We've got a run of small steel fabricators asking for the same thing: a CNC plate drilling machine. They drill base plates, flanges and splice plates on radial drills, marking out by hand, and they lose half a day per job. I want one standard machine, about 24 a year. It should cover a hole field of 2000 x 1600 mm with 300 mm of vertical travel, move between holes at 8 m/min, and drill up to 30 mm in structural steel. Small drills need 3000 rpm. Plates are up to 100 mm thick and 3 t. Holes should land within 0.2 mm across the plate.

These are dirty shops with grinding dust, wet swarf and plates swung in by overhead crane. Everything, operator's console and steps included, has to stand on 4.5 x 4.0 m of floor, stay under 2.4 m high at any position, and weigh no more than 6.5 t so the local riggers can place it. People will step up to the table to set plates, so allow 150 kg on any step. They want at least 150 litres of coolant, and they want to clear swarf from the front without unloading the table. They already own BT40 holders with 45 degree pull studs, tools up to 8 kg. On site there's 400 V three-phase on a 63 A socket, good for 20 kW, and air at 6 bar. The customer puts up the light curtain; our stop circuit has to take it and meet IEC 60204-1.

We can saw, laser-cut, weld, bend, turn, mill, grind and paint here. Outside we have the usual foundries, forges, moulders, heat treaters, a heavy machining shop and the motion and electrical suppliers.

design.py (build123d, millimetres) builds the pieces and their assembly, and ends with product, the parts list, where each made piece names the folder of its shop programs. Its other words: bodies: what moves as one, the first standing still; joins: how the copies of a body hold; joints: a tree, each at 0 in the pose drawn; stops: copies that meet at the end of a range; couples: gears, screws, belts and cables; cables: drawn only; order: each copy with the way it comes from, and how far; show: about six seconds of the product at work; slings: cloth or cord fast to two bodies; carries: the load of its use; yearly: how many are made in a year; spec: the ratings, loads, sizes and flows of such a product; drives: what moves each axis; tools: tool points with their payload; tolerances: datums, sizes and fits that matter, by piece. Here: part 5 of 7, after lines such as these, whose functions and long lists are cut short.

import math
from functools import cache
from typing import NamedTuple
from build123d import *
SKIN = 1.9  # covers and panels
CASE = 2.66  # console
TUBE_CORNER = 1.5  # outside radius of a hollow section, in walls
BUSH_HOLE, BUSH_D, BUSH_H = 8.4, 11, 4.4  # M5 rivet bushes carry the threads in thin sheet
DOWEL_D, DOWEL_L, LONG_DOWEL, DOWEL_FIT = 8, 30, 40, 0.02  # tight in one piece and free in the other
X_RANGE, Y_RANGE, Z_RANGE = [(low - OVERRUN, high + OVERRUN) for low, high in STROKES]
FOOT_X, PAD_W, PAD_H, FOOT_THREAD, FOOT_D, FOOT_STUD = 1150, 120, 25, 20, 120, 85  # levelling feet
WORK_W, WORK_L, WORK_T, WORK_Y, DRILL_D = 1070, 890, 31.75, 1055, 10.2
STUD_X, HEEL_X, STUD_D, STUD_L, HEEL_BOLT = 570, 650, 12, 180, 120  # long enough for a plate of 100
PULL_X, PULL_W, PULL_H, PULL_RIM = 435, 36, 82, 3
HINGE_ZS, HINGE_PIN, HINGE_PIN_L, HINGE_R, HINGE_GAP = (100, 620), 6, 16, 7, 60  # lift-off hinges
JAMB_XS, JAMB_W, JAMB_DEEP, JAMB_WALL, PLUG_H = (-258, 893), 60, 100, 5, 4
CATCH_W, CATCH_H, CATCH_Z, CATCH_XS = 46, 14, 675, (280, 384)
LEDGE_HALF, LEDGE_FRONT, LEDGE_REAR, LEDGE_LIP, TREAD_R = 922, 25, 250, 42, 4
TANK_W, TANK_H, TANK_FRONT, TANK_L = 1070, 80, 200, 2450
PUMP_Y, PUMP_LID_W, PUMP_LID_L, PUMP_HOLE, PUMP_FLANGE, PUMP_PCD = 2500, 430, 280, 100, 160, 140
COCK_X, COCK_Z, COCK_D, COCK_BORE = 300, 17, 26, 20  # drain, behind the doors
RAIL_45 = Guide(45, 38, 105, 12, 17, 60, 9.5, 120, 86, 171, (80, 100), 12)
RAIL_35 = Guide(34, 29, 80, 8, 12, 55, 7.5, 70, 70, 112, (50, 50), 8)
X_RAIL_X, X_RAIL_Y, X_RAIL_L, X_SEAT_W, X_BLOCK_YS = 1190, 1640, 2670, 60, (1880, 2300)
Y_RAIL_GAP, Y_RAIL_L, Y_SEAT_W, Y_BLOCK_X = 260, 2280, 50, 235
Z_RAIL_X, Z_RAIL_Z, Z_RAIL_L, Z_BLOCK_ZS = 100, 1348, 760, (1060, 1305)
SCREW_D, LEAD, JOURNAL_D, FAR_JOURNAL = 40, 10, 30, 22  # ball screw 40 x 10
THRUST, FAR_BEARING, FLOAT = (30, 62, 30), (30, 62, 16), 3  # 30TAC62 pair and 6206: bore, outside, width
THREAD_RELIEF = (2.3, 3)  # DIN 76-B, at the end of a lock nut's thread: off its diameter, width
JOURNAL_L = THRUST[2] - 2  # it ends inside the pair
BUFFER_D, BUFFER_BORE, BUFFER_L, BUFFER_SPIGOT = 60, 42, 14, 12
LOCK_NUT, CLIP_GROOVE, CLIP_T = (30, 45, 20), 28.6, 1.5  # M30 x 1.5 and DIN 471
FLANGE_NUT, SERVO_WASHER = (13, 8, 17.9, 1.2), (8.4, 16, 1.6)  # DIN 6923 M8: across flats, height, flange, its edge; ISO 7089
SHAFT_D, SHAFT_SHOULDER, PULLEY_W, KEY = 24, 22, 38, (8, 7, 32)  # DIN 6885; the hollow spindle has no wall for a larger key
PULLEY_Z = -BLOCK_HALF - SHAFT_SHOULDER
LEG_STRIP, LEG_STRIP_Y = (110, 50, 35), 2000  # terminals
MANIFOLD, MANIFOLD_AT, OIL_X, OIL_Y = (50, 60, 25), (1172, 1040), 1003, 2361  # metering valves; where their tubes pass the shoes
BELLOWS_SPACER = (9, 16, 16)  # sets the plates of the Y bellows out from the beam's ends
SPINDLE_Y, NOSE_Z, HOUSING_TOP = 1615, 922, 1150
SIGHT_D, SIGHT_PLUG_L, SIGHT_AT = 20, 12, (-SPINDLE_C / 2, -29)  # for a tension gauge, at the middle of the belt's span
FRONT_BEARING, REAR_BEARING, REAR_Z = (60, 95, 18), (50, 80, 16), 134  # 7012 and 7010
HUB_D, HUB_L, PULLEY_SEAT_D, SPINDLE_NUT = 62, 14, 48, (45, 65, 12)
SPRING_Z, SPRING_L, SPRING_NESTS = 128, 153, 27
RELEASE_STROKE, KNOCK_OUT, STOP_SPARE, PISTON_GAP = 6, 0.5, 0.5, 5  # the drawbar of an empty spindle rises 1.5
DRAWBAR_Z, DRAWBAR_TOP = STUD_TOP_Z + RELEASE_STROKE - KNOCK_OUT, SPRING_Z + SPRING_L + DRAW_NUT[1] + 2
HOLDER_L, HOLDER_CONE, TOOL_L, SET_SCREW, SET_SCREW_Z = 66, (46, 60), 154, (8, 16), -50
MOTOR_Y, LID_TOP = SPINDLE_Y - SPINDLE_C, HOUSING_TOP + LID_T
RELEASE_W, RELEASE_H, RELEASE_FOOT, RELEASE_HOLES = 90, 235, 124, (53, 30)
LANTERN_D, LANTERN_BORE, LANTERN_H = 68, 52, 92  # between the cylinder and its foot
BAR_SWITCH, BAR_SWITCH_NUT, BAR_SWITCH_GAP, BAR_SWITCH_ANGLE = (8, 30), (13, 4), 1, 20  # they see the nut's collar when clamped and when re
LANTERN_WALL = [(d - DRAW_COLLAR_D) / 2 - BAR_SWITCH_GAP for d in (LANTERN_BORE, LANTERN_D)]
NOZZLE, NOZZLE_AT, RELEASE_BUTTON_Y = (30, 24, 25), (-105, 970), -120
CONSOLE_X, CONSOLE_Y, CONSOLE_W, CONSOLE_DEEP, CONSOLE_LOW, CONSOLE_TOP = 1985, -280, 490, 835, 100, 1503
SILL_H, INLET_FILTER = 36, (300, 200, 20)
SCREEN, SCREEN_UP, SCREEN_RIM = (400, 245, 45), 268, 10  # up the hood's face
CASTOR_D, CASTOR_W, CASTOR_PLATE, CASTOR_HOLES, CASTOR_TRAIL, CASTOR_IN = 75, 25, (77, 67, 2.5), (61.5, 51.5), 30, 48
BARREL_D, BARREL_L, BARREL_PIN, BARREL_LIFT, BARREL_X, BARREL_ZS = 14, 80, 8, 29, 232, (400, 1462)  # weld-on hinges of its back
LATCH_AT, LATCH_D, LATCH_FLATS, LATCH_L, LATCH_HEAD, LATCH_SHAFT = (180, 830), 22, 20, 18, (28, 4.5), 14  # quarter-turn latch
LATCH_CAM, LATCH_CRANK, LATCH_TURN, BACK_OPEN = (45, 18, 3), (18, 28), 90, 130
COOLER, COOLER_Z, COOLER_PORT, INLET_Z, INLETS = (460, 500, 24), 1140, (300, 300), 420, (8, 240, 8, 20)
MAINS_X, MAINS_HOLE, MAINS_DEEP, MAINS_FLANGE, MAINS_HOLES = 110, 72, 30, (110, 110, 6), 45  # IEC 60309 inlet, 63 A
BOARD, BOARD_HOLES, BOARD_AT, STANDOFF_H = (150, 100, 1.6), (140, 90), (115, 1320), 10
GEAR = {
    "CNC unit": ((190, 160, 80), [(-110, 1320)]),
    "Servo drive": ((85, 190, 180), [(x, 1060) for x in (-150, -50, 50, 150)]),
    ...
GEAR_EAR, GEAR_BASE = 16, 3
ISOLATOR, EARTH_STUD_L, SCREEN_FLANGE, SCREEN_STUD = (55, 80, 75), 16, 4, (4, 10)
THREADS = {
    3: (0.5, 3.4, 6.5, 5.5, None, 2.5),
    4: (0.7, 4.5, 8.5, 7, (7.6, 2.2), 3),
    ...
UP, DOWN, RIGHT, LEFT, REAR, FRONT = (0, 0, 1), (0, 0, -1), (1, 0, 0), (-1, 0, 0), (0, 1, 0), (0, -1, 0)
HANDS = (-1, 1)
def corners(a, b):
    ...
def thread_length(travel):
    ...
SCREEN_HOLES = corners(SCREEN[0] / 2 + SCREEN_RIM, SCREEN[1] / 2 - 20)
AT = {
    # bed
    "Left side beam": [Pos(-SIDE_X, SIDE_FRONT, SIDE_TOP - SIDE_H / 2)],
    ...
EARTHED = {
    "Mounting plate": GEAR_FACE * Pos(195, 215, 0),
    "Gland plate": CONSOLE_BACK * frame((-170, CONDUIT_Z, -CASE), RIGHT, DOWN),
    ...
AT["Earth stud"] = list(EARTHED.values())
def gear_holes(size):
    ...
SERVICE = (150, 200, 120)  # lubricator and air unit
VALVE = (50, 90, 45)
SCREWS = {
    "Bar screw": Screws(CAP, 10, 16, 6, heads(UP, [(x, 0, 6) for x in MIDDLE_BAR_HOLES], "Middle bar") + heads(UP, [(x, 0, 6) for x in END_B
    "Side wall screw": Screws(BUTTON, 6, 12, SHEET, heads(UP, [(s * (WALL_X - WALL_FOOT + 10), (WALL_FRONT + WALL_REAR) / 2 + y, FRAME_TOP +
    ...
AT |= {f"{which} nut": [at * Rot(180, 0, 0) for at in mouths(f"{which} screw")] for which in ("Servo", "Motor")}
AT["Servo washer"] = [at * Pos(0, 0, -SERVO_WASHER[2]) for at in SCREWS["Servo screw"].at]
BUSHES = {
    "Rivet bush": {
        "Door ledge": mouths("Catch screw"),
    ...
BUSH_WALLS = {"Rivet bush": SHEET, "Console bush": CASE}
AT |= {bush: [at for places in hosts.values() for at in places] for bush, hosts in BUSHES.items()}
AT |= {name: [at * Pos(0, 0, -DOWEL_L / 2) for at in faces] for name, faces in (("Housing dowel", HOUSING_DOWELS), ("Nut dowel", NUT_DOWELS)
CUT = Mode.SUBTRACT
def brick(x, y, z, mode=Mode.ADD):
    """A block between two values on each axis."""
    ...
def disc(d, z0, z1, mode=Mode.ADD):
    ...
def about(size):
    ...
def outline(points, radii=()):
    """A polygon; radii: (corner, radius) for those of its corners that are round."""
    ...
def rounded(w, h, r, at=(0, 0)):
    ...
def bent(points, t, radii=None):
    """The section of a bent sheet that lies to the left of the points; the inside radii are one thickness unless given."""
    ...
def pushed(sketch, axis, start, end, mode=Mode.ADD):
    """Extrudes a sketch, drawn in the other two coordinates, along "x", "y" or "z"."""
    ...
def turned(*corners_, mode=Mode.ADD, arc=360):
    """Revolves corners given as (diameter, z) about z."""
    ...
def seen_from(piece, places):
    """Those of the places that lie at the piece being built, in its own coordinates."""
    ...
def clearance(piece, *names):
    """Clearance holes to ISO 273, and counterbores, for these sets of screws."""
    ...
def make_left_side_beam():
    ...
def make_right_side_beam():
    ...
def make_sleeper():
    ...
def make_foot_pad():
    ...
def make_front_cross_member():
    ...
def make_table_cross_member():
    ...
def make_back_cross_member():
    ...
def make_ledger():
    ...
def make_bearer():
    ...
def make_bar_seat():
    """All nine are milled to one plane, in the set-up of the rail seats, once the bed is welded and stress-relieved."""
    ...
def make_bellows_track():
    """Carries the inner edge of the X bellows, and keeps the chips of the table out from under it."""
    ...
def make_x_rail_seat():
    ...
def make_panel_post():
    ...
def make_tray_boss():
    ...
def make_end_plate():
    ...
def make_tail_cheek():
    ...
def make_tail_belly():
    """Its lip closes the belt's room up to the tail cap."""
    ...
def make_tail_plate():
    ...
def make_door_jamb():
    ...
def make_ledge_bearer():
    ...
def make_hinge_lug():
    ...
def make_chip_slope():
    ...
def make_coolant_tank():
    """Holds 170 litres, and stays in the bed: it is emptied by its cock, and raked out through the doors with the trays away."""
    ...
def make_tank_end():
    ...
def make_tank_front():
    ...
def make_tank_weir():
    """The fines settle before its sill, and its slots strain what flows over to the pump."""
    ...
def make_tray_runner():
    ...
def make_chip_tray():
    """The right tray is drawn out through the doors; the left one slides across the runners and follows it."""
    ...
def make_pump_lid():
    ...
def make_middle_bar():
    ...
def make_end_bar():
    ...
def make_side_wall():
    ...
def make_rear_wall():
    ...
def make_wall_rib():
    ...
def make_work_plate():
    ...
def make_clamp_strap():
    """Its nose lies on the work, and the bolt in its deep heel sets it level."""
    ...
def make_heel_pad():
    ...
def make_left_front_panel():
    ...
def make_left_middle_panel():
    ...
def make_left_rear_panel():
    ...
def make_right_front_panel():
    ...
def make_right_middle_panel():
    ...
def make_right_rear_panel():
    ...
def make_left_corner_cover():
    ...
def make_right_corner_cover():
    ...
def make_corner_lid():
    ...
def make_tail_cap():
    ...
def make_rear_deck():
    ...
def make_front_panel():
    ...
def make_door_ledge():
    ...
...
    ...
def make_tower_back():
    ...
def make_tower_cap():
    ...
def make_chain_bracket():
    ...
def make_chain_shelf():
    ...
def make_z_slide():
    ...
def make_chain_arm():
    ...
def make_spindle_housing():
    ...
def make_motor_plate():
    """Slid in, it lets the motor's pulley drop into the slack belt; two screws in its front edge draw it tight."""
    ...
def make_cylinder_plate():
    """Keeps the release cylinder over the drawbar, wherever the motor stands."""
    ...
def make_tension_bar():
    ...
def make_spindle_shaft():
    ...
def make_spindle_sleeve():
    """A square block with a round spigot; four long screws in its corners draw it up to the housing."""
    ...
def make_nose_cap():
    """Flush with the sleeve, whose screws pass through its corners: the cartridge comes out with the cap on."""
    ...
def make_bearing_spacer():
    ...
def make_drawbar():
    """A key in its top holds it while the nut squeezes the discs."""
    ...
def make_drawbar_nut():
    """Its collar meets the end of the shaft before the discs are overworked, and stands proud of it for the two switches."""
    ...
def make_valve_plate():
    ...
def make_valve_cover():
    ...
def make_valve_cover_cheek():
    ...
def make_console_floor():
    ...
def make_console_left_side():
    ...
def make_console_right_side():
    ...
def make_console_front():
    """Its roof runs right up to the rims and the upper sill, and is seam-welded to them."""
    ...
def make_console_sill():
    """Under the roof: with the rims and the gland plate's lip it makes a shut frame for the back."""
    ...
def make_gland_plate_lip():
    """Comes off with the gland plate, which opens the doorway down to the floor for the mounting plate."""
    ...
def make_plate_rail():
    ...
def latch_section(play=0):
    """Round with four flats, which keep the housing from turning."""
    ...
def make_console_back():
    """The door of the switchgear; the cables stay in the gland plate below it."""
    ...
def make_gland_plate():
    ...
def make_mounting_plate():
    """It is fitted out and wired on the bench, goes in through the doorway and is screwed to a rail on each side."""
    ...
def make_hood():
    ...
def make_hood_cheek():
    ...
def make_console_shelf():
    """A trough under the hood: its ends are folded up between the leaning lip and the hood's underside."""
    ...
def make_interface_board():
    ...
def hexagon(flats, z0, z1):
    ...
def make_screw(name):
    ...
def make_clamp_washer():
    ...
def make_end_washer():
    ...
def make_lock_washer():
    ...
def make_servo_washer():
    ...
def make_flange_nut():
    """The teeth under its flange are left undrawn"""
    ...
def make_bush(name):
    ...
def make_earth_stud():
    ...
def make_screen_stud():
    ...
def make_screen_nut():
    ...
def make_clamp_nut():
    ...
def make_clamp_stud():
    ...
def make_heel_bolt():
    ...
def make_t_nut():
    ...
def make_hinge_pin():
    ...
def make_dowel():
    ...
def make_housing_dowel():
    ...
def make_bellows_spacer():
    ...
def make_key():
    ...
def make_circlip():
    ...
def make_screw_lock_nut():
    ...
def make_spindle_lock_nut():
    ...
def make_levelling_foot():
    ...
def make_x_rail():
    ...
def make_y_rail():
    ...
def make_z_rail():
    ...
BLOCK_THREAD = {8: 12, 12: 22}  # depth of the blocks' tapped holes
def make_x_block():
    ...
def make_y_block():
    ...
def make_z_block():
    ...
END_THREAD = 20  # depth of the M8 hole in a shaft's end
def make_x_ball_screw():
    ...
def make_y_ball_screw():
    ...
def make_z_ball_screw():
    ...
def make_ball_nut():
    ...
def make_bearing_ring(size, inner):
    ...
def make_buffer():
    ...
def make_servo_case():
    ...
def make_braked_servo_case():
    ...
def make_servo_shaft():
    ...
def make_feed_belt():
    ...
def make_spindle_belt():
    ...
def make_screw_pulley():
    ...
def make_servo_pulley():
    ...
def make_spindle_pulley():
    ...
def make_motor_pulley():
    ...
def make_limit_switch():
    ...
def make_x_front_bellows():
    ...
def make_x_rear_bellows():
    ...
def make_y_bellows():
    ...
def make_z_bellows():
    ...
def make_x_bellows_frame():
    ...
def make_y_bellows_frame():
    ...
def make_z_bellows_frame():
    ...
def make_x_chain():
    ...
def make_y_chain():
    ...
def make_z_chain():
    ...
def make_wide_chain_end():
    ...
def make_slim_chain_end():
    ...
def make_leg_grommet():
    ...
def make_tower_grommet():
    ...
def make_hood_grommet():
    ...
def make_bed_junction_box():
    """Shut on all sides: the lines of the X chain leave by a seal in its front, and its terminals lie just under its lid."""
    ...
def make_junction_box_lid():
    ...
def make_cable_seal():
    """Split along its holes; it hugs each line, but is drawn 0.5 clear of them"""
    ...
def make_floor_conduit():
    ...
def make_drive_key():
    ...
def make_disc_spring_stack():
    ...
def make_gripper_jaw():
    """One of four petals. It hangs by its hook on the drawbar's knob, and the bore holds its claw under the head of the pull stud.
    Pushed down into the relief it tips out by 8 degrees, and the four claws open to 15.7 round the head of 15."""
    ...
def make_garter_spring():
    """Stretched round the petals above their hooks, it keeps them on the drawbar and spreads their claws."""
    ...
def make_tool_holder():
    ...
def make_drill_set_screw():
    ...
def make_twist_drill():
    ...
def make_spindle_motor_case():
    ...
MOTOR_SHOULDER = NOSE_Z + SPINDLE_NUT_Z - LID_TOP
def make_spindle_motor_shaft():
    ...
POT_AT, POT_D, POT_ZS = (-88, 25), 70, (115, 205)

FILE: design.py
def make_release_cylinder():
    """Its piston ends on its own stop plate, so the spindle's bearings feel the force of the springs and no more."""
    rod = NOSE_Z + DRAWBAR_TOP + PISTON_GAP - LID_TOP
    with BuildPart() as cylinder:
        pushed(rounded(RELEASE_FOOT, RELEASE_W, 6), "z", 0, 12)
        for z in (LANTERN_H, RELEASE_H - 22):
            pushed(rounded(RELEASE_W, RELEASE_W, 8), "z", z, z + 22)
        disc(LANTERN_D, 12, LANTERN_H)
        disc(RELEASE_W - 6, LANTERN_H, RELEASE_H)
        with GridLocations(RELEASE_W - 18, RELEASE_W - 18, 2, 2):  # tie rods
            disc(8, LANTERN_H, RELEASE_H + 8)
        with Locations(POT_AT):  # oil pot of the booster
            disc(POT_D, *POT_ZS)
            disc(24, POT_ZS[1], POT_ZS[1] + 12)
        brick((POT_AT[0], 0), (10, 30), (POT_ZS[0] + 20, POT_ZS[0] + 45))
        disc(LANTERN_BORE, 0, rod + 10, CUT)
        disc(22, rod, rod + 10)  # piston rod, drawn back
        with Locations(*seen_from("Release cylinder", AT["Drawbar switch"])):
            disc(BAR_SWITCH[0], 0, BAR_SWITCH[1], CUT)
        clearance("Release cylinder", "Release screw")
    return cylinder.part


def make_drawbar_switch():
    with BuildPart() as switch:
        disc(BAR_SWITCH[0], 0, BAR_SWITCH[1])
        hexagon(BAR_SWITCH_NUT[0], LANTERN_WALL[1], LANTERN_WALL[1] + BAR_SWITCH_NUT[1])  # its lock nut, drawn in one with it
    return switch.part


def make_sight_plug():
    with BuildPart() as plug:
        disc(SIGHT_D, -SIGHT_PLUG_L, 0)
        with BuildSketch():
            RegularPolygon(SIGHT_D / 4, 6, major_radius=False)
        extrude(amount=-SIGHT_PLUG_L / 2, mode=CUT)
    return plug.part


# ================================================================ bought: services and console
def boxed(size, vents=0):
    """A device that is screwed to a plate by an ear at each end, with terminals on its face."""
    width, height, deep = size
    with BuildPart() as device:
        brick(about(min(width, 60)), about(height + 2 * GEAR_EAR), (0, GEAR_BASE))
        brick(about(width), about(height), (0, deep - 8))
        for s in HANDS:
            brick(about(width - 10), (s * (height / 2 - 4), s * (height / 2 - 20)), (deep - 8, deep))
        with Locations(*gear_holes(size)):
            disc(THREADS[5][1], -GEAR_BASE, 0, CUT)
        if vents:
            with GridLocations(0, 10, 1, vents):
                brick(about(width - 24), about(4), (deep - 11, deep), CUT)
    return device.part


def make_switchgear(name):
    size = GEAR[name][0]
    return boxed(size, (size[1] - 60) // 20)


def make_leg_terminals():
    return boxed(LEG_STRIP)


def make_release_valve():
    return boxed(VALVE)


def make_oil_manifold():
    return boxed(MANIFOLD)


def make_coolant_nozzle():
    """A block with a nozzle that is aimed at the drill."""
    width, height, deep = NOZZLE
    with BuildPart() as nozzle:
        brick(about(width), about(height + 2 * GEAR_EAR), (0, GEAR_BASE))
        brick(about(width), about(height), (0, deep))
        with Locations(Location(Plane((4, -4, deep - 8), z_dir=(105, -165, 63)))):
            disc(8, 0, 40)
        clearance("Coolant nozzle", "Nozzle screw")
    return nozzle.part


def service_unit(vessels):
    width, height, deep = SERVICE
    with BuildPart() as unit:
        brick(about(width), about(height + 2 * GEAR_EAR), (0, GEAR_BASE))
        brick(about(width), (30, height / 2), (0, deep))
        for x, d in vessels:
            pushed(rounded(d, d, d, (x, deep / 2)), "y", 10 - height / 2, 30)
        with Locations((0, 65)):
            disc(45, deep, deep + 18)  # gauge
        with Locations(*gear_holes(SERVICE)):
            disc(THREADS[5][1], -GEAR_BASE, 0, CUT)
    return unit.part


def make_lubricator():
    return service_unit([(0, 105)])


def make_air_unit():
    with BuildPart() as unit:
        add(service_unit([(-38, 55), (38, 55)]))
        pushed(rounded(12, 12, 12, (65, SERVICE[2] / 2)), "x", 0, SERVICE[0] / 2 + 25)  # plug for the shop's hose
    return unit.part


def make_coolant_pump():
    with BuildPart() as pump:
        turned((0, 14 - TANK_H), (PUMP_HOLE - 4, 14 - TANK_H), (PUMP_HOLE - 4, -50), (60, -40), (60, 0), (PUMP_FLANGE, 0), (PUMP_FLANGE, 10), (80, 10), (80, 60), (120, 70), (120, 225), (100, 240), (0, 240))
        brick(about(70), (55, 95), (130, 200))  # terminal box
        pushed(rounded(30, 30, 30, (0, 35)), "x", 0, 75)  # outlet
        clearance("Coolant pump", "Pump screw")
    return pump.part


def make_drain_cock():
    with BuildPart() as cock:
        disc(COCK_D, 0, 70)
        disc(COCK_D + 6, 20, 55)
        pushed(rounded(10, 10, 10, (0, 38)), "y", 0, 30)
        brick(about(14), (30, 33), (30, 110))  # lever
        disc(COCK_BORE, 0, 70, CUT)
    return cock.part


def make_jamb_plug():
    with BuildPart() as plug:
        pushed(rounded(JAMB_W, JAMB_DEEP, TUBE_CORNER * JAMB_WALL), "z", 0, PLUG_H)
        pushed(rounded(JAMB_W - 2 * JAMB_WALL, JAMB_DEEP - 2 * JAMB_WALL, 4), "z", -14, 0)
    return plug.part


def make_door_pull():
    with BuildPart() as pull:
        pushed(rounded(PULL_W + 2 * PULL_RIM, PULL_H + 2 * PULL_RIM, 4), "y", -2, 0)
        pushed(rounded(PULL_W - 0.4, PULL_H - 0.4, 2), "y", 0, 18)
        for s in HANDS:  # barbs
            pushed(outline([(s * (PULL_W / 2 - 1), SKIN + 0.1), (s * (PULL_W / 2 + 0.5), SKIN + 0.1), (s * (PULL_W / 2 - 1), SKIN + 8)]), "z", -10, 10)
        pushed(rounded(PULL_W - 3.4, PULL_H - 3.4, 2), "y", -2, 16.5, CUT)
    return pull.part


def make_door_catch():
    with BuildPart() as catch:
        brick(about(CATCH_W), (SKIN + 0.2 - LEDGE_FRONT, 0), about(CATCH_H))
        clearance("Door catch", "Catch screw")
    return catch.part


def make_screen():
    width, height, deep = SCREEN
    with BuildPart() as screen:
        brick(about(width), about(height), (-deep, 0))
        brick(about(width + 4 * SCREEN_RIM), about(height + SCREEN_RIM), (-CASE - SCREEN_FLANGE, -CASE))
        with Locations(*SCREEN_HOLES):
            disc(THREADS[SCREEN_STUD[0]][1], -deep, 0, CUT)
    return screen.part


def panel_device(*head):
    """A 22 mm operator: its head, threaded neck and contact block."""
    with BuildPart() as device:
        turned((0, -45), (19, -45), (19, -14), (22, -14), (22, 0), *head)
    return device.part


def make_emergency_stop():
    return panel_device((29.5, 0), (29.5, 11), (18, 11), (18, 20), (40, 20), (40, 30), (30, 38), (0, 39))


def make_push_button():
    return panel_device((29, 0), (29, 9), (24, 11), (22, 14), (0, 14))


def make_key_switch():
    with BuildPart() as switch:
        add(panel_device((29, 0), (29, 9), (20, 14), (0, 14)))
        pushed(rounded(20, 22, 6, (0, 24)), "x", -1, 1)
    return switch.part


def make_isolator_handle():
    with BuildPart() as handle:
        disc(22, -14, 0)
        pushed(rounded(64, 64, 5), "z", 0, 8)
        pushed(rounded(14, 56, 5), "z", 8, 32)
    return handle.part


def make_isolator():
    with BuildPart() as switch:
        brick(about(ISOLATOR[0]), about(ISOLATOR[1]), (-ISOLATOR[2], 0))
        disc(22, -15, 0, CUT)
    return switch.part


def make_button_nut():
    with BuildPart() as nut:
        hexagon(27, -6, 0)
        disc(22, -6, 0, CUT)
    return nut.part


def make_mains_inlet():
    """IEC 60309, three phases, neutral and earth."""
    floor, mouth = 18, 85
    with BuildPart() as inlet:
        pushed(rounded(*MAINS_FLANGE[:2], 10), "z", 0, MAINS_FLANGE[2])
        disc(MAINS_HOLE - 2, -MAINS_DEEP, mouth)
        disc(61.5, floor, mouth, CUT)
        with PolarLocations(36.5 / 2, 5):
            disc(8, floor, mouth - 5)
        clearance("Mains inlet", "Inlet screw")
    return inlet.part


def make_filter_fan():
    with BuildPart() as fan:
        pushed(rounded(*COOLER[:2], 10), "z", 0, COOLER[2])
        pushed(rounded(COOLER_PORT[0] - 4, COOLER_PORT[1] - 4, 20), "z", -30, 0)
        with GridLocations(0, 24, 1, 12):
            brick(about(COOLER_PORT[0]), about(10), (COOLER[2] - 10, COOLER[2]), CUT)
        clearance("Filter fan", "Fan screw")
    return fan.part


def make_inlet_filter():
    width, height, deep = INLET_FILTER
    with BuildPart() as grille:
        pushed(rounded(width, height, 10), "z", 0, deep)
        with GridLocations(0, INLETS[3], 1, INLETS[0]):
            brick(about(INLETS[1]), about(10), (deep - 8, deep), CUT)  # louvres, with the mat behind them
        clearance("Inlet filter", "Filter screw")
    return grille.part


def half_barrel(way):
    """way: -1 for the lower half of a hinge."""
    with BuildPart() as half:
        disc(BARREL_D, 0, way * BARREL_L / 2)
        fillet(half.edges().filter_by(GeomType.CIRCLE).sort_by(Axis.Z)[way > 0], BARREL_D / 3)
    return half.part


def make_back_hinge_pin():
    with BuildPart() as half:
        add(half_barrel(-1))
        disc(BARREL_PIN, 0, BARREL_LIFT)
        chamfer(half.edges().sort_by(Axis.Z)[-1], 1)
    return half.part


def make_back_hinge_socket():
    with BuildPart() as half:
        add(half_barrel(1))
        disc(BARREL_PIN + 0.2, 0, BARREL_LIFT + 1, CUT)
    return half.part


def make_latch_housing():
    with BuildPart() as housing:
        pushed(latch_section(), "z", -LATCH_L, 0)
        disc(LATCH_HEAD[0], 0, LATCH_HEAD[1])
        chamfer(housing.edges().sort_by(Axis.Z)[-1], 1.5)
        disc(LATCH_SHAFT + 0.1, -LATCH_L, LATCH_HEAD[1], CUT)
    return housing.part


def make_latch_cam():
    """The insert, which takes a square key, and the cranked cam that reaches behind the rim."""
    (length, width, thick), root, tip = LATCH_CAM, -LATCH_L - 0.1, -2 * CASE - 0.1
    with BuildPart() as cam:
        pushed(bent([(length, tip), (LATCH_CRANK[1], tip), (LATCH_CRANK[0], root), (-width / 2, root)], thick), "y", *about(width))
        disc(LATCH_SHAFT, root, LATCH_HEAD[1])
        brick(about(LATCH_SHAFT / 2), about(LATCH_SHAFT / 2), about(2 * LATCH_HEAD[1]), CUT)
    return cam.part


def make_board_standoff():
    with BuildPart() as standoff:
        hexagon(5.5, 0, STANDOFF_H)
        disc(3, -6, 0)
        disc(3, STANDOFF_H - 7, STANDOFF_H, CUT)
    return standoff.part


AXLE = (-CASTOR_TRAIL, CASTOR_D / 2 - CONSOLE_LOW)


def make_castor_fork():
    crown, hub = -CASTOR_PLATE[2] - 9, CASTOR_W + 7
    with BuildPart() as fork:
        pushed(rounded(*CASTOR_PLATE[:2], 6), "z", -CASTOR_PLATE[2], 0)
        disc(50, crown, -CASTOR_PLATE[2])  # swivel bearing
        brick(about(46), about(hub + 5), (crown - 2.5, crown))
        for y in (-hub / 2 - 2.5, hub / 2):
            pushed(outline([(-23, crown), (AXLE[0] - 11, AXLE[1]), (AXLE[0] - 5, AXLE[1] - 10), (AXLE[0] + 9, AXLE[1] - 9), (23, crown)]), "y", y, y + 2.5)
        pushed(rounded(8, 8, 8, AXLE), "y", *about(hub + 14))
        clearance("Castor fork", "Castor screw")
    return fork.part


def make_castor_wheel():
    with BuildPart() as wheel:
        pushed(rounded(*[CASTOR_D] * 3, AXLE), "y", *about(CASTOR_W))
        fillet(wheel.edges().filter_by(GeomType.CIRCLE), 4)
        pushed(rounded(18, 18, 18, AXLE), "y", *about(CASTOR_W + 6.6))
        pushed(rounded(8.2, 8.2, 8.2, AXLE), "y", *about(2 * CASTOR_W), CUT)
    return wheel.part


def copies(piece, places):
    return [at * piece for at in places]


def screws_of(name):
    return copies(make_screw(name), SCREWS[name].at)


if __name__ == "__main__":
    assembly = Compound(children=[
        *copies(make_x_front_bellows(), AT["Way cover bellows X front"]),  # Way cover bellows X front
        *copies(make_x_rear_bellows(), AT["Way cover bellows X rear"]),  # Way cover bellows X rear
        *copies(make_y_bellows(), AT["Way cover bellows Y"]),  # Way cover bellows Y
        AT["Way cover bellows Z"][0] * make_z_bellows(),  # Way cover bellows Z-1
        AT["Sleeved cable chain X"][0] * make_x_chain(),  # Sleeved cable chain X-1
        AT["Sleeved cable chain Y"][0] * make_y_chain(),  # Sleeved cable chain Y-1
        AT["Sleeved cable chain Z"][0] * make_z_chain(),  # Sleeved cable chain Z-1
        AT["Left side beam"][0] * make_left_side_beam(),  # Left side beam-1
        AT["Right side beam"][0] * make_right_side_beam(),  # Right side beam-1
        *copies(make_sleeper(), AT["Sleeper"]),  # Sleeper
        *copies(make_foot_pad(), AT["Foot pad"]),  # Foot pad
        *copies(make_levelling_foot(), AT["Levelling foot"]),  # Levelling foot
        AT["Front cross member"][0] * make_front_cross_member(),  # Front cross member-1
        AT["Table cross member"][0] * make_table_cross_member(),  # Table cross member-1
        AT["Back cross member"][0] * make_back_cross_member(),  # Back cross member-1
        *copies(make_ledger(), AT["Ledger"]),  # Ledger
        *copies(make_bearer(), AT["Bearer"]),  # Bearer
        *copies(make_bar_seat(), AT["Bar seat"]),  # Bar seat
        *copies(make_bellows_track(), AT["Bellows track"]),  # Bellows track
        *copies(make_x_rail_seat(), AT["X rail seat"]),  # X rail seat
        *copies(make_panel_post(), AT["Panel post"]),  # Panel post
        *copies(make_tray_boss(), AT["Tray boss"]),  # Tray boss
        *copies(make_end_plate(), AT["End plate"]),  # End plate
        *copies(make_tail_cheek(), AT["Tail cheek"]),  # Tail cheek
        *copies(make_tail_belly(), AT["Tail belly"]),  # Tail belly
        *copies(make_tail_plate(), AT["Tail plate"]),  # Tail plate
        *copies(make_door_jamb(), AT["Door jamb"]),  # Door jamb
        AT["Ledge bearer"][0] * make_ledge_bearer(),  # Ledge bearer-1
        *copies(make_jamb_plug(), AT["Jamb plug"]),  # Jamb plug
        *copies(make_hinge_lug(), AT["Hinge lug"]),  # Hinge lug
        *copies(make_hinge_pin(), AT["Hinge pin"]),  # Hinge pin
        *copies(make_chip_slope(), AT["Chip slope"]),  # Chip slope
        AT["Coolant tank"][0] * make_coolant_tank(),  # Coolant tank-1
        AT["Tank front"][0] * make_tank_front(),  # Tank front-1
        AT["Tank end"][0] * make_tank_end(),  # Tank end-1
        AT["Tank weir"][0] * make_tank_weir(),  # Tank weir-1
        *copies(make_tray_runner(), AT["Tray runner"]),  # Tray runner
        AT["Drain cock"][0] * make_drain_cock(),  # Drain cock-1
        *copies(make_chip_tray(), AT["Chip tray"]),  # Chip tray
        AT["Pump lid"][0] * make_pump_lid(),  # Pump lid-1
        AT["Coolant pump"][0] * make_coolant_pump(),  # Coolant pump-1
        AT["Lubricator"][0] * make_lubricator(),  # Lubricator-1
        AT["Air unit"][0] * make_air_unit(),  # Air unit-1
        *copies(make_middle_bar(), AT["Middle bar"]),  # Middle bar
        *copies(make_end_bar(), AT["End bar"]),  # End bar
        *copies(make_side_wall(), AT["Side wall"]),  # Side wall
        AT["Rear wall"][0] * make_rear_wall(),  # Rear wall-1
        *copies(make_wall_rib(), AT["Wall rib"]),  # Wall rib
        AT["Work plate"][0] * make_work_plate(),  # Work plate-1
        *copies(make_clamp_strap(), AT["Clamp strap"]),  # Clamp strap
        *copies(make_t_nut(), AT["T-nut"]),  # T-nut
        *copies(make_clamp_stud(), AT["Clamp stud"]),  # Clamp stud
        *copies(make_clamp_washer(), AT["Clamp washer"]),  # Clamp washer
        *copies(make_clamp_nut(), AT["Clamp nut"]),  # Clamp nut
        *copies(make_heel_pad(), AT["Heel pad"]),  # Heel pad
        *copies(make_heel_bolt(), AT["Heel bolt"]),  # Heel bolt
        AT["Left front panel"][0] * make_left_front_panel(),  # Left front panel-1
        AT["Left middle panel"][0] * make_left_middle_panel(),  # Left middle panel-1
        AT["Left rear panel"][0] * make_left_rear_panel(),  # Left rear panel-1
        AT["Right front panel"][0] * make_right_front_panel(),  # Right front panel-1
        AT["Right middle panel"][0] * make_right_middle_panel(),  # Right middle panel-1
        AT["Right rear panel"][0] * make_right_rear_panel(),  # Right rear panel-1
        AT["Left corner cover"][0] * make_left_corner_cover(),  # Left corner cover-1
        AT["Right corner cover"][0] * make_right_corner_cover(),  # Right corner cover-1
        *copies(make_corner_lid(), AT["Corner lid"]),  # Corner lid

        *copies(make_tail_cap(), AT["Tail cap"]),  # Tail cap
        AT["Rear deck"][0] * make_rear_deck(),  # Rear deck-1
        AT["Front panel"][0] * make_front_panel(),  # Front panel-1
        AT["Door ledge"][0] * make_door_ledge(),  # Door ledge-1
        AT["Stair ledge"][0] * make_stair_ledge(),  # Stair ledge-1
        *copies(make_door(), AT["Door"]),  # Door
        *copies(make_door_lug(), AT["Door lug"]),  # Door lug
        *copies(make_door_pull(), AT["Door pull"]),  # Door pull
        *copies(make_door_catch(), AT["Door catch"]),  # Door catch
        *copies(make_stringer(), AT["Stringer"]),  # Stringer
        AT["Stair hanger"][0] * make_stair_hanger(),  # Stair hanger-1
        *copies(make_tread_bearer(), AT["Tread bearer"]),  # Tread bearer
        *copies(make_tread(), AT["Tread"]),  # Tread
        AT["Top tread"][0] * make_top_tread(),  # Top tread-1
        *copies(make_x_rail(), AT["X rail"]),  # X rail
        *copies(make_y_rail(), AT["Y rail"]),  # Y rail
        *copies(make_z_rail(), AT["Z rail"]),  # Z rail
        *copies(make_x_block(), AT["X block"]),  # X block
        *copies(make_y_block(), AT["Y block"]),  # Y block
        *copies(make_z_block(), AT["Z block"]),  # Z block
        *copies(make_x_ball_screw(), AT["X ball screw"]),  # X ball screw
        AT["Y ball screw"][0] * make_y_ball_screw(),  # Y ball screw-1
        AT["Z ball screw"][0] * make_z_ball_screw(),  # Z ball screw-1
        *copies(make_ball_nut(), AT["X ball nut"]),  # X ball nut
        AT["Y ball nut"][0] * make_ball_nut(),  # Y ball nut-1
        AT["Z ball nut"][0] * make_ball_nut(),  # Z ball nut-1
        *copies(make_nut_housing(), AT["Nut housing"]),  # Nut housing
        *copies(make_bearing_housing(), AT["Bearing housing"]),  # Bearing housing
        *copies(make_housing_pad(), AT["Housing pad"]),  # Housing pad
        *copies(make_housing_spacer(), AT["Housing spacer"]),  # Housing spacer
        *copies(make_nut_spacer(), AT["Nut spacer"]),  # Nut spacer
        *copies(make_buffer(), AT["Buffer"]),  # Buffer
        *copies(make_bearing_ring(THRUST, inner=True), AT["Thrust bearing inner"]),  # Thrust bearing inner
        *copies(make_bearing_ring(THRUST, inner=False), AT["Thrust bearing outer"]),  # Thrust bearing outer
        *copies(make_bearing_ring(FAR_BEARING, inner=True), AT["Far bearing inner"]),  # Far bearing inner
        *copies(make_bearing_ring(FAR_BEARING, inner=False), AT["Far bearing outer"]),  # Far bearing outer
        *copies(make_circlip(), AT["Circlip"]),  # Circlip
        *copies(make_screw_lock_nut(), AT["Screw lock nut"]),  # Screw lock nut
        *copies(make_drive_plate(), AT["Drive plate"]),  # Drive plate
        *copies(make_servo_case(), AT["Servo case"]),  # Servo case
        *copies(make_servo_shaft(), AT["Servo shaft"]),  # Servo shaft
        AT["Braked servo case"][0] * make_braked_servo_case(),  # Braked servo case-1
        AT["Braked servo shaft"][0] * make_servo_shaft(),  # Braked servo shaft-1
        *copies(make_screw_pulley(), AT["Screw pulley"]),  # Screw pulley
        *copies(make_servo_pulley(), AT["Servo pulley"]),  # Servo pulley
        *copies(make_feed_belt(), AT["Feed belt"]),  # Feed belt
        *copies(make_key(), AT["Key"]),  # Key
        *copies(make_end_washer(), AT["End washer"]),  # End washer
        *copies(make_lock_washer(), AT["Lock washer"]),  # Lock washer
        *copies(make_limit_switch(), AT["Limit switch"]),  # Limit switch
        AT["Gantry beam"][0] * make_gantry_beam(),  # Gantry beam-1
        *copies(make_y_rail_seat(), AT["Y rail seat"]),  # Y rail seat
        *copies(make_gantry_leg(), AT["Gantry leg"]),  # Gantry leg
        AT["Left shoe"][0] * make_left_shoe(),  # Left shoe-1
        AT["Right shoe"][0] * make_right_shoe(),  # Right shoe-1
        *copies(make_gusset(), AT["Gusset"]),  # Gusset
        *copies(make_beam_bulkhead(), AT["Beam bulkhead"]),  # Beam bulkhead
        *copies(make_cover_stay(), AT["Cover stay"]),  # Cover stay
        *copies(make_bellows_plate(), AT["Bellows plate"]),  # Bellows plate
        *copies(make_bellows_spacer(), AT["Bellows spacer"]),  # Bellows spacer
        *copies(make_x_bellows_frame(), AT["X bellows frame"]),  # X bellows frame
        *copies(make_y_bellows_frame(), AT["Y bellows frame"]),  # Y bellows frame
        *copies(make_z_bellows_frame(), AT["Z bellows frame"]),  # Z bellows frame
        *copies(make_lower_bellows_guide(), AT["Lower bellows guide"]),  # Lower bellows guide
        *copies(make_upper_bellows_guide(), AT["Upper bellows guide"]),  # Upper bellows guide
        AT["Cable duct"][0] * make_cable_duct(),  # Cable duct-1
        AT["Left front wrap"][0] * make_left_front_wrap(),  # Left front wrap-1
        AT["Left rear wrap"][0] * make_left_rear_wrap(),  # Left rear wrap-1
        AT["Left cover side"][0] * make_left_cover_side(),  # Left cover side-1
        AT["Left cover inside"][0] * make_left_cover_inside(),  # Left cover inside-1
        AT["Left cover return"][0] * make_left_cover_return(),  # Left cover return-1
        AT["Right wrap"][0] * make_right_wrap(),  # Right wrap-1
        AT["Right cover side"][0] * make_right_cover_side(),  # Right cover side-1
        AT["Right cover inside"][0] * make_right_cover_inside(),  # Right cover inside-1
        AT["Right cover return"][0] * make_right_cover_return(),  # Right cover return-1
        AT["Oil manifold"][0] * make_oil_manifold(),  # Oil manifold-1
        AT["Leg grommet"][0] * make_leg_grommet(),  # Leg grommet-1
        AT["Leg box"][0] * make_leg_box(),  # Leg box-1
        *copies(make_leg_box_brace(), AT["Leg box brace"]),  # Leg box brace
        AT["Leg box lid"][0] * make_leg_box_lid(),  # Leg box lid-1
        AT["Leg terminals"][0] * make_leg_terminals(),  # Leg terminals-1
        AT["Cable riser"][0] * make_cable_riser(),  # Cable riser-1
        *copies(make_wide_chain_end(), AT["Wide chain end"]),  # Wide chain end
        *copies(make_slim_chain_end(), AT["Slim chain end"]),  # Slim chain end
        AT["Chain tray"][0] * make_chain_tray(),  # Chain tray-1
        AT["Bed junction box"][0] * make_bed_junction_box(),  # Bed junction box-1
        AT["Junction box lid"][0] * make_junction_box_lid(),  # Junction box lid-1
        AT["Cable seal"][0] * make_cable_seal(),  # Cable seal-1
        AT["Floor conduit"][0] * make_floor_conduit(),  # Floor conduit-1
        AT["Saddle"][0] * make_saddle(),  # Saddle-1
        *copies(make_saddle_wiper(), AT["Saddle wiper"]),  # Saddle wiper
        AT["Z column"][0] * make_z_column(),  # Z column-1
        AT["Tower cover"][0] * make_tower_cover(),  # Tower cover-1
        AT["Tower cheek"][0] * make_tower_cheek(),  # Tower cheek-1
        AT["Tower back"][0] * make_tower_back(),  # Tower back-1
        AT["Tower cap"][0] * make_tower_cap(),  # Tower cap-1
        AT["Chain bracket"][0] * make_chain_bracket(),  # Chain bracket-1
        AT["Chain shelf"][0] * make_chain_shelf(),  # Chain shelf-1
        AT["Tower grommet"][0] * make_tower_grommet(),  # Tower grommet-1
        AT["Z slide"][0] * make_z_slide(),  # Z slide-1
        AT["Chain arm"][0] * make_chain_arm(),  # Chain arm-1
        AT["Spindle housing"][0] * make_spindle_housing(),  # Spindle housing-1
        AT["Motor plate"][0] * make_motor_plate(),  # Motor plate-1
        AT["Cylinder plate"][0] * make_cylinder_plate(),  # Cylinder plate-1
        AT["Tension bar"][0] * make_tension_bar(),  # Tension bar-1
        AT["Sight plug"][0] * make_sight_plug(),  # Sight plug-1
        AT["Spindle shaft"][0] * make_spindle_shaft(),  # Spindle shaft-1
        AT["Spindle sleeve"][0] * make_spindle_sleeve(),  # Spindle sleeve-1
        AT["Nose cap"][0] * make_nose_cap(),  # Nose cap-1
        AT["Bearing spacer"][0] * make_bearing_spacer(),  # Bearing spacer-1
        *copies(make_bearing_ring(FRONT_BEARING, inner=True), AT["Front bearing inner"]),  # Front bearing inner
        *copies(make_bearing_ring(FRONT_BEARING, inner=False), AT["Front bearing outer"]),  # Front bearing outer
        *copies(make_bearing_ring(REAR_BEARING, inner=True), AT["Rear bearing inner"]),  # Rear bearing inner
        *copies(make_bearing_ring(REAR_BEARING, inner=False), AT["Rear bearing outer"]),  # Rear bearing outer
        AT["Spindle pulley"][0] * make_spindle_pulley(),  # Spindle pulley-1
        AT["Spindle lock nut"][0] * make_spindle_lock_nut(),  # Spindle lock nut-1
        *copies(make_drive_key(), AT["Drive key"]),  # Drive key
        AT["Drawbar"][0] * make_drawbar(),  # Drawbar-1
        AT["Disc spring stack"][0] * make_disc_spring_stack(),  # Disc spring stack-1
        AT["Drawbar nut"][0] * make_drawbar_nut(),  # Drawbar nut-1
        *copies(make_gripper_jaw(), AT["Gripper jaw"]),  # Gripper jaw
        AT["Garter spring"][0] * make_garter_spring(),  # Garter spring-1
        AT["Tool holder"][0] * make_tool_holder(),  # Tool holder-1
        AT["Twist drill"][0] * make_twist_drill(),  # Twist drill-1
        AT["Drill set screw"][0] * make_drill_set_screw(),  # Drill set screw-1
        AT["Spindle motor case"][0] * make_spindle_motor_case(),  # Spindle motor case-1
        AT["Spindle motor shaft"][0] * make_spindle_motor_shaft(),  # Spindle motor shaft-1
        AT["Motor pulley"][0] * make_motor_pulley(),  # Motor pulley-1
        AT["Spindle belt"][0] * make_spindle_belt(),  # Spindle belt-1
        AT["Release cylinder"][0] * make_release_cylinder(),  # Release cylinder-1
        *copies(make_drawbar_switch(), AT["Drawbar switch"]),  # Drawbar switch
        AT["Valve plate"][0] * make_valve_plate(),  # Valve plate-1
        AT["Valve cover"][0] * make_valve_cover(),  # Valve cover-1
        *copies(make_valve_cover_cheek(), AT["Valve cover cheek"]),  # Valve cover cheek
        AT["Release button"][0] * make_push_button(),  # Release button-1
        AT["Coolant nozzle"][0] * make_coolant_nozzle(),  # Coolant nozzle-1
        AT["Release valve"][0] * make_release_valve(),  # Release valve-1
        AT["Console floor"][0] * make_console_floor(),  # Console floor-1
        AT["Console left side"][0] * make_console_left_side(),  # Console left side-1
        AT["Console right side"][0] * make_console_right_side(),  # Console right side-1
        AT["Console front"][0] * make_console_front(),  # Console front-1
        AT["Console sill"][0] * make_console_sill(),  # Console sill-1
        AT["Gland plate lip"][0] * make_gland_plate_lip(),  # Gland plate lip-1
        *copies(make_plate_rail(), AT["Plate rail"]),  # Plate rail
        *copies(make_back_hinge_pin(), AT["Back hinge pin"]),  # Back hinge pin
        *copies(make_back_hinge_socket(), AT["Back hinge socket"]),  # Back hinge socket
        AT["Latch housing"][0] * make_latch_housing(),  # Latch housing-1
        AT["Latch cam"][0] * make_latch_cam(),  # Latch cam-1
        AT["Latch nut"][0] * make_button_nut(),  # Latch nut-1
        AT["Console back"][0] * make_console_back(),  # Console back-1
        AT["Gland plate"][0] * make_gland_plate(),  # Gland plate-1
        AT["Mounting plate"][0] * make_mounting_plate(),  # Mounting plate-1
        AT["Hood"][0] * make_hood(),  # Hood-1
        *copies(make_hood_cheek(), AT["Hood cheek"]),  # Hood cheek
        AT["Console shelf"][0] * make_console_shelf(),  # Console shelf-1
        AT["Screen"][0] * make_screen(),  # Screen-1
        AT["Emergency stop"][0] * make_emergency_stop(),  # Emergency stop-1
        AT["Key switch"][0] * make_key_switch(),  # Key switch-1
        AT["Start button"][0] * make_push_button(),  # Start button-1
        AT["Stop button"][0] * make_push_button(),  # Stop button-1
        *copies(make_screen_stud(), AT["Screen stud"]),  # Screen stud
        *copies(make_screen_nut(), AT["Screen nut"]),  # Screen nut
        *copies(make_hood_grommet(), AT["Hood grommet"]),  # Hood grommet
        AT["Isolator handle"][0] * make_isolator_handle(),  # Isolator handle-1
        AT["Isolator"][0] * make_isolator(),  # Isolator-1
        *copies(make_button_nut(), AT["Button nut"]),  # Button nut
        AT["CNC unit"][0] * make_switchgear("CNC unit"),  # CNC unit-1
        *copies(make_switchgear("Servo drive"), AT["Servo drive"]),  # Servo drive
        AT["Spindle drive"][0] * make_switchgear("Spindle drive"),  # Spindle drive-1
        AT["Line filter"][0] * make_switchgear("Line filter"),  # Line filter-1
        AT["Power supply"][0] * make_switchgear("Power supply"),  # Power supply-1
        AT["Breaker"][0] * make_switchgear("Breaker"),  # Breaker-1
        AT["Control breaker"][0] * make_switchgear("Control breaker"),  # Control breaker-1
        AT["Motor breaker"][0] * make_switchgear("Motor breaker"),  # Motor breaker-1
        *copies(make_switchgear("Contactor"), AT["Contactor"]),  # Contactor
        AT["Safety relay"][0] * make_switchgear("Safety relay"),  # Safety relay-1
        *copies(make_switchgear("Servo breaker"), AT["Servo breaker"]),  # Servo breaker
        AT["Spindle breaker"][0] * make_switchgear("Spindle breaker"),  # Spindle breaker-1
        AT["Control terminals"][0] * make_switchgear("Control terminals"),  # Control terminals-1
        AT["Terminal block"][0] * make_switchgear("Terminal block"),  # Terminal block-1
        *copies(make_board_standoff(), AT["Board standoff"]),  # Board standoff
        AT["Interface board"][0] * make_interface_board(),  # Interface board-1
        AT["Filter fan"][0] * make_filter_fan(),  # Filter fan-1
        AT["Inlet filter"][0] * make_inlet_filter(),  # Inlet filter-1
        AT["Mains inlet"][0] * make_mains_inlet(),  # Mains inlet-1
        *copies(make_castor_fork(), AT["Castor fork"]),  # Castor fork
        *copies(make_castor_wheel(), AT["Castor wheel"]),  # Castor wheel
        *copies(make_earth_stud(), AT["Earth stud"]),  # Earth stud
        *copies(make_bush("Rivet bush"), AT["Rivet bush"]),  # Rivet bush
        *copies(make_bush("Console bush"), AT["Console bush"]),  # Console bush
        *copies(make_housing_dowel(), AT["Housing dowel"]),  # Housing dowel
        *copies(make_dowel(), AT["Nut dowel"]),  # Nut dowel
        *copies(make_dowel(), AT["Ear dowel"]),  # Ear dowel
        *copies(make_dowel(), AT["Column dowel"]),  # Column dowel
        *screws_of("Bar screw"),  # Bar screw
        *screws_of("Side wall screw"),  # Side wall screw
        *screws_of("Rear wall screw"),  # Rear wall screw
        *screws_of("Ledge screw"),  # Ledge screw
        *screws_of("Deck screw"),  # Deck screw
        *screws_of("Panel screw"),  # Panel screw
        *screws_of("Corner screw"),  # Corner screw
        *screws_of("Tail cap screw"),  # Tail cap screw
        *screws_of("Catch screw"),  # Catch screw
        *screws_of("Tread screw"),  # Tread screw
        *screws_of("Stair screw"),  # Stair screw
        *screws_of("Pump lid screw"),  # Pump lid screw
        *screws_of("Pump screw"),  # Pump screw
        *screws_of("Service screw"),  # Service screw
        *screws_of("X rail screw"),  # X rail screw
        *screws_of("Y rail screw"),  # Y rail screw
        *screws_of("Z rail screw"),  # Z rail screw
        *screws_of("X block screw"),  # X block screw
        *screws_of("Y block screw"),  # Y block screw
        *screws_of("Z block screw"),  # Z block screw
        *screws_of("X nut housing screw"),  # X nut housing screw
        *screws_of("Nut housing screw"),  # Nut housing screw
        *screws_of("Ball nut screw"),  # Ball nut screw
        *screws_of("Housing screw"),  # Housing screw
        *screws_of("Drive plate screw"),  # Drive plate screw
        *screws_of("Servo screw"),  # Servo screw
        *copies(make_servo_washer(), AT["Servo washer"]),  # Servo washer
        *copies(make_flange_nut(), AT["Servo nut"]),  # Servo nut
        *screws_of("Pulley screw"),  # Pulley screw
        *screws_of("Switch screw"),  # Switch screw
        *screws_of("Bellows plate screw"),  # Bellows plate screw
        *screws_of("X frame screw"),  # X frame screw
        *screws_of("Y frame screw"),  # Y frame screw
        *screws_of("Z frame screw"),  # Z frame screw
        *screws_of("Guide screw"),  # Guide screw
        *screws_of("Duct screw"),  # Duct screw
        *screws_of("Cover screw"),  # Cover screw
        *screws_of("Manifold screw"),  # Manifold screw
        *screws_of("Leg box screw"),  # Leg box screw
        *screws_of("Brace screw"),  # Brace screw
        *screws_of("Terminal screw"),  # Terminal screw
        *screws_of("Leg lid screw"),  # Leg lid screw
        *screws_of("Wide chain screw"),  # Wide chain screw
        *screws_of("Slim chain screw"),  # Slim chain screw
        *screws_of("Chain tray screw"),  # Chain tray screw
        *screws_of("Junction box screw"),  # Junction box screw
        *screws_of("Junction lid screw"),  # Junction lid screw
        *screws_of("Conduit screw"),  # Conduit screw
        *screws_of("Wiper screw"),  # Wiper screw
        *screws_of("Column screw"),  # Column screw
        *screws_of("Tower screw"),  # Tower screw
        *screws_of("Tower cap screw"),  # Tower cap screw
        *screws_of("Chain bracket screw"),  # Chain bracket screw
        *screws_of("Chain arm screw"),  # Chain arm screw
        *screws_of("Spindle housing screw"),  # Spindle housing screw
        *screws_of("Sleeve screw"),  # Sleeve screw
        *screws_of("Nose cap screw"),  # Nose cap screw
        *screws_of("Drive key screw"),  # Drive key screw
        *screws_of("Motor screw"),  # Motor screw
        *copies(make_flange_nut(), AT["Motor nut"]),  # Motor nut
        *screws_of("Motor plate screw"),  # Motor plate screw
        *screws_of("Cylinder plate screw"),  # Cylinder plate screw
        *screws_of("Tension bar screw"),  # Tension bar screw
        *screws_of("Draw screw"),  # Draw screw
        *screws_of("Release screw"),  # Release screw
        *screws_of("Valve plate screw"),  # Valve plate screw
        *screws_of("Nozzle screw"),  # Nozzle screw
        *screws_of("Valve screw"),  # Valve screw
        *screws_of("Valve cover screw"),  # Valve cover screw
        *screws_of("Castor screw"),  # Castor screw
        *screws_of("Mounting plate screw"),  # Mounting plate screw
        *screws_of("Gland plate screw"),  # Gland plate screw
        *screws_of("Fan screw"),  # Fan screw
        *screws_of("Filter screw"),  # Filter screw
        *screws_of("Inlet screw"),  # Inlet screw
        *screws_of("Hood screw"),  # Hood screw
        *screws_of("Shelf screw"),  # Shelf screw
        *screws_of("Switchgear screw"),  # Switchgear screw
        *screws_of("Board screw"),  # Board screw
    ])  # fmt: skip


# ================================================================ what each piece is
def places_of(name):
    return AT[name] if name in AT else SCREWS[name].at


def named(*pieces):
    """All copies of these pieces."""
    return [f"{name}-{k + 1}" for name in pieces for k in range(len(places_of(name)))]


def share(k, of, *pieces):
    """The k-th of so many equal shares of each piece's copies."""
    return [copy for name in pieces for copy in named(name)[k * len(places_of(name)) // of : (k + 1) * len(places_of(name)) // of]]


BUSH_HOSTS = {copy: host for bush, hosts in BUSHES.items() for copy, host in zip(named(bush), [host for host, places in hosts.items() for _ in places])}


def bushes_in(*hosts):
    return [copy for copy, host in BUSH_HOSTS.items() if host in hosts]


def earth_on(host):
    return [f"Earth stud-{list(EARTHED).index(host) + 1}"]


def thread(d, z0, z1, at=(0, 0), male=False, pitch=None):
    return {"male": male, "d": d, "pitch": pitch or THREADS[d][0], "from": [*at, z0], "to": [*at, z1]}


def threads_for(piece, names, deep, near):
    """The tapped holes of a bought piece, for the screws of these sets that lie so near it."""
    back = AT[piece][0].inverse()
    mouths = [(screws.d, back * at * Pos(0, 0, -screws.grip)) for screws in map(SCREWS.get, names) for at in screws.at]
    return [{"male": False, "d": d, "pitch": THREADS[d][0], "from": spot(at), "to": spot(at * Pos(0, 0, -deep))} for d, at in mouths if at.position.length < near]


def spot(at):
    return [round(v, 3) + 0 for v in at.position]


def heading(at, way=UP):
    return spot(Rot(at.orientation) * Pos(way))


S235, S355, C45, ALLOY, IRON, ALUMINIUM = "mild steel S235", "structural steel S355", "steel C45", "alloy steel 42CrMo4", "cast iron", "aluminium 5052-H32"
ORANGE, DARK, GREY, WHITE, SLATE, BLACKENED = "#f07a22 paint", "#2b2c30 paint", "#6f8785 paint", "#f2f2f2 paint", "#45464f paint", "blackened steel"
LEG_COVERS = [
    ["Left cover side", "Left front wrap", "Left rear wrap", "Left cover inside", "Left cover return"],
    ["Right cover side", "Right wrap", "Right cover inside", "Right cover return"],
]
MADE = [
    (S355, DARK, ["Left side beam", "Right side beam", "Sleeper", "Back cross member", "Bearer", "Bar seat", "X rail seat", "Housing pad", "Door jamb", "Ledge bearer"]),
    (S355, GREY, ["Front cross member", "Table cross member", "Ledger"]),
    (S355, DARK, ["Gantry beam", "Y rail seat", "Gantry leg", "Left shoe", "Right shoe", "Gusset"]),
    (S235, DARK, ["Foot pad", "Panel post", "Tray boss", "End plate", "Tail cheek", "Tail belly", "Tail plate", "Hinge lug", "Chip slope", "Bellows track", "Cover stay"]),
    (S235, DARK, ["Coolant tank", "Tank front", "Tank end", "Tank weir", "Tray runner", "Chip tray", "Pump lid"]),
    (S235, DARK, ["Rear deck", "Front panel", "Stringer", "Stair hanger", "Tread bearer", "Chain tray", "Cable riser", "Leg box", "Leg box brace"]),
    (S235, DARK, ["Left front panel", "Left rear panel", "Right front panel", "Right rear panel", "Bellows plate", "Cable duct", "Tower cover", "Tower cheek", "Tower back", "Chain arm", "Valve plate"]),
    (S235, ORANGE, ["Left middle panel", "Right middle panel", "Left corner cover", "Right corner cover", "Corner lid", "Tail cap", "Door", "Door lug", *LEG_COVERS[0], *LEG_COVERS[1]]),
    (S235, ORANGE, ["Leg box lid", "Tower cap", "Chain bracket", "Chain shelf", "Valve cover", "Valve cover cheek", "Console shelf"]),
    (S235, GREY, ["Side wall", "Rear wall", "Wall rib"]),
    (S235, WHITE, ["Console floor", "Console left side", "Console right side", "Console front", "Console sill", "Console back", "Gland plate", "Gland plate lip", "Plate rail", "Mounting plate"]),
    (S235, SLATE, ["Hood", "Hood cheek"]),
    (S235, "#b9bcbd paint", ["Lower bellows guide", "Upper bellows guide", "Saddle wiper"]),
    (ALUMINIUM, "aluminium", ["Door ledge", "Stair ledge", "Tread", "Top tread"]),
    (C45, BLACKENED, ["Middle bar", "End bar", "Bearing housing", "Nut housing", "Drive plate", "Motor plate", "Spindle sleeve", "Nose cap", "Bearing spacer", "Drawbar nut"]),
    (C45, BLACKENED, ["Housing spacer", "Nut spacer", "Cylinder plate", "Tension bar"]),
    (C45, "zinc steel", ["Clamp strap", "Heel pad"]),
    (ALLOY, "steel", ["Spindle shaft", "Drawbar"]),
    (IRON, DARK, ["Saddle", "Z column", "Z slide", "Spindle housing"]),
    ("FR4", "green", ["Interface board"]),
    (S235, DARK, ["Beam bulkhead"]),
]


def bought(name, material="steel", finish=None, grams=None, threads=None):
    entry = {"bought": name, "material": material, "finish": finish or material, "grams": grams, "threads": threads}
    return {key: value for key, value in entry.items() if value}


def guide_set(axis, guide, size, length, kg_a_metre, block_grams):
    name = f"profile rail {size} x {length} with two self-lubricating blocks"
    holes = [thread(guide.thread, guide.stack, guide.stack - BLOCK_THREAD[guide.thread], at) for at in corners(guide.holes[0] / 2, guide.holes[1] / 2)]
    return {f"{axis} rail": bought(name, grams=round(kg_a_metre * length)), f"{axis} block": bought(name, grams=block_grams, threads=holes)}


def end_thread(shoulder):
    return thread(8, shoulder - PULLEY_W + 1, shoulder - PULLEY_W + 1 + END_THREAD)


def screw_set(axis, travel):
    name = f"ball screw {SCREW_D} x {LEAD}, {thread_length(travel)} long, with machined ends and preloaded flange nut"
    lock = thread(LOCK_NUT[0], PULLEY_Z, -JOURNAL_L - THREAD_RELIEF[1], male=True, pitch=1.5)
    return {f"{axis} ball screw": bought(name, grams=round(8.9 * thread_length(travel)) + 500, threads=[lock, end_thread(PULLEY_Z)]), f"{axis} ball nut": bought(name, grams=1600)}


def motor(piece, name, finish, grams, shoulder):
    return {f"{piece} case": bought(name, "aluminium", finish, grams[0]), f"{piece} shaft": bought(name, grams=grams[1], threads=[end_thread(shoulder)])}


def bearing(piece, name):
    return {f"{piece} bearing {race}": bought(name) for race in ("inner", "outer")}


BLACK, SERVO = "black plastic", "AC servo motor 400 V 2.3 kW 15 N m 2000 rpm with absolute encoder"
NECK = [thread(22, 0, -14, male=True, pitch=1.5)]
GRIPPER = "pull stud clamp BT40: four hardened petals and their garter spring"
BACK_HINGE = f"weld-on lift-off hinge {BARREL_D} x {BARREL_L} in two halves"
QUARTER_TURN = "quarter-turn cabinet latch with square insert, friction spring and cranked cam"
BAR_SWITCH_SEATS = [AT["Release cylinder"][0].inverse() * at for at in AT["Drawbar switch"]]
BOUGHT = {
    **{name: {"bought": f"{screws.standard} M{screws.d}x{screws.length}"} for name, screws in SCREWS.items()},
    **guide_set("X", RAIL_45, 45, X_RAIL_L, 10.4, 3700),
    **guide_set("Y", RAIL_35, 35, Y_RAIL_L, 6.3, 1450),
    **guide_set("Z", RAIL_35, 35, Z_RAIL_L, 6.3, 1450),
    **screw_set("X", X_RANGE),
    **screw_set("Y", Y_RANGE),
    **screw_set("Z", Z_RANGE),
    **motor("Servo", SERVO, "black paint", (10500, 3500), -SHAFT_SHOULDER),
    **motor("Braked servo", f"{SERVO} and 24 V brake", "black paint", (12500, 3500), -SHAFT_SHOULDER),
    **motor("Spindle motor", "spindle servo motor 400 V 7.5 kW 48 N m, top speed 4500 rpm, with encoder and fan", "#b4b4b2 paint", (36000, 11000), MOTOR_SHOULDER),
    **{f"{which} nut": bought("serrated flange nut M8, class 8, zinc plated, DIN 6923", finish="zinc steel", threads=[thread(8, 0, FLANGE_NUT[1])]) for which in ("Servo", "Motor")},
    "Servo washer": {"bought": "ISO7089 M8"},
    **bearing("Thrust", "ball screw support bearing pair 30TAC62, sealed"),
    **bearing("Far", "ball bearing 6206-2RS"),
    **bearing("Front", "angular contact ball bearing 7012 P4, sealed"),
    **bearing("Rear", "angular contact ball bearing 7010 P4, sealed"),
    "Circlip": bought("circlip DIN 471 30 x 1.5", "spring steel", BLACKENED) | {"flexible": True},
    "Screw lock nut": bought("precision lock nut M30 x 1.5", finish=BLACKENED, threads=[thread(LOCK_NUT[0], 0, LOCK_NUT[2], pitch=1.5)]),
    "Spindle lock nut": bought("precision lock nut M45 x 1.5", finish=BLACKENED, threads=[thread(SPINDLE_NUT[0], 0, SPINDLE_NUT[2], pitch=1.5)]),
    "Buffer": bought(f"polyurethane buffer ring {BUFFER_D} x {BUFFER_BORE} x {BUFFER_L}", "TPU", "yellow plastic"),
    "Screw pulley": bought(f"timing pulley HTD 48-8M-30, bore {SHAFT_D} with keyway", finish=BLACKENED),
    "Servo pulley": bought(f"timing pulley HTD 24-8M-30, bore {SHAFT_D} with keyway", finish=BLACKENED),
    "Spindle pulley": bought("timing pulley HTD 36-8M-30 with hub, bore 48 with keyway", finish=BLACKENED),
    "Motor pulley": bought("timing pulley HTD 24-8M-30, bore 28 with keyway", finish=BLACKENED),
    "Feed belt": bought("timing belt HTD 640-8M-30", "rubber CR", "black rubber"),
    "Spindle belt": bought("timing belt HTD 512-8M-30, high-power grade with carbon cord", "rubber CR", "black rubber"),
    "Key": bought("parallel key DIN 6885 A 8 x 7 x 32"),
    "End washer": bought("shaft end washer 8.4 x 32 x 3", finish=BLACKENED),
    "Lock washer": bought("wedge-locking washer pair DIN 25201 M8", finish="zinc steel"),
    **{f"{which} dowel": {"bought": f"ISO2338 {DOWEL_D}x{DOWEL_L}"} for which in ("Nut", "Ear", "Column")},
    "Housing dowel": {"bought": f"ISO2338 {DOWEL_D}x{LONG_DOWEL}"},
    **{bush: bought(f"rivet bush M5 for {wall} mm sheet", finish="zinc steel", threads=[thread(5, 0, -wall - BUSH_H)]) for bush, wall in BUSH_WALLS.items()},
    "Earth stud": bought("earth weld stud M6 x 16 with ring lug and nut", finish="copper"),
    **{f"{which} grommet": bought("grommet of edge strip", "rubber EPDM", "black rubber") for which in ("Leg", "Tower", "Hood")},
    "Limit switch": bought("flat inductive switch 24 V PNP, 4 mm", "PBT-GF30", "yellow plastic", 40),
    **{f"Way cover bellows {which}": bought(f"pleated way cover, {which} axis", "fabric", "black fabric", grams) for which, grams in (("X front", 2500), ("X rear", 2000), ("Y", 1800), ("Z", 500))},
    **{f"Sleeved cable chain {axis}": bought(f"cable chain in a closed chip sleeve, {axis} axis", "fabric", "black fabric", grams) for axis, grams in (("X", 4000), ("Y", 2700), ("Z", 1200))},
    "Wide chain end": bought("cable chain end bracket 120 x 55 with strain-relief comb", "PA6-GF30", BLACK),
    "Slim chain end": bought("cable chain end bracket 75 x 45 with strain-relief comb", "PA6-GF30", BLACK),
    **{f"{axis} bellows frame": bought(f"steel end frame of a way cover, {axis} axis", finish=DARK) for axis in "XYZ"},
    "Bellows spacer": bought("spacer sleeve {} x {} x {}".format(*BELLOWS_SPACER), finish="zinc steel"),
    "Bed junction box": bought("junction box IP65 with terminals", finish=DARK, grams=3600, threads=threads_for("Bed junction box", ["Junction lid screw", "Conduit screw"], 5, 300)),
    "Junction box lid": bought("lid with gasket for the junction box", finish=DARK, grams=500),
    "Cable seal": bought("split cable entry seal, nine ways", "rubber NBR", "black rubber"),
    "Drain cock": bought("ball valve DN20 with weld end"),
    "Sight plug": bought(f"socket screw plug M{SIGHT_D} x {SIGHT_PLUG_L} with locking patch", finish=BLACKENED, threads=[thread(SIGHT_D, 0, -SIGHT_PLUG_L, male=True, pitch=2.5)]),
    "Leg terminals": bought("terminal strip 24 V, twelve ways", "PA6", "grey plastic", 150),
    "Floor conduit": bought("flexible conduit 70 with flange glands", "PA6", BLACK, 900),
    "Levelling foot": bought("levelling foot M20, base 120", finish="zinc steel", threads=[thread(FOOT_THREAD, 28, FOOT_STUD, male=True, pitch=2.5)]),
    "Jamb plug": bought("tube plug 100 x 60", "LDPE", BLACK),
    "Hinge pin": {"bought": f"ISO2338 {HINGE_PIN}x{HINGE_PIN_L}"},
    "Door pull": bought("snap-in recessed pull", "ABS", BLACK),
    "Door catch": bought("magnetic door catch, 40 N", "ABS", BLACK, 25),
    "Coolant pump": bought("immersion coolant pump 400 V 0.25 kW", IRON, DARK, 7500),
    "Lubricator": bought("central lubricator 24 V 20 W, 2 l", "aluminium", grams=2600),
    "Oil manifold": bought("oil manifold with four metering valves", "aluminium", grams=180),
    "Air unit": bought("air shut-off valve, filter, regulator and oiler G1/4, with pressure switch", "aluminium", grams=1100),
    "Coolant nozzle": bought("ball nozzle block with cock, G1/4", "brass", grams=150),
    "Work plate": bought("steel plate, the work") | {"prop": True},

    "T-nut": bought("T-slot nut DIN 508 M12 x 20", finish=BLACKENED, threads=[thread(STUD_D, -12, 14)]),
    "Clamp stud": {"bought": f"ROD M{STUD_D}x{STUD_L}"},
    "Clamp washer": {"bought": f"ISO7089 M{STUD_D}"},
    "Clamp nut": {"bought": f"ISO4032 M{STUD_D}"},
    "Heel bolt": {"bought": f"ISO4017 M{STUD_D}x{HEEL_BOLT}"},
    "Drive key": bought("spindle drive key DIN 2079, size 40", finish=BLACKENED),
    "Disc spring stack": bought(f"disc spring stack DIN 2093 A 31.5, {SPRING_NESTS} nests of three, 160.7 free, 6.6 kN", "spring steel", BLACKENED, 640),
    "Gripper jaw": bought(GRIPPER),
    "Garter spring": bought(GRIPPER, "spring steel"),
    "Tool holder": bought("side-lock holder BT40 with pull stud", finish=BLACKENED, grams=1150, threads=[{**thread(SET_SCREW[0], 0, 0), "from": [0, 25, SET_SCREW_Z], "to": [0, DRILL_D / 2, SET_SCREW_Z]}]),
    "Drill set screw": {"bought": "ISO4026 M{}x{}".format(*SET_SCREW)},
    "Twist drill": bought(f"twist drill {DRILL_D} HSS"),
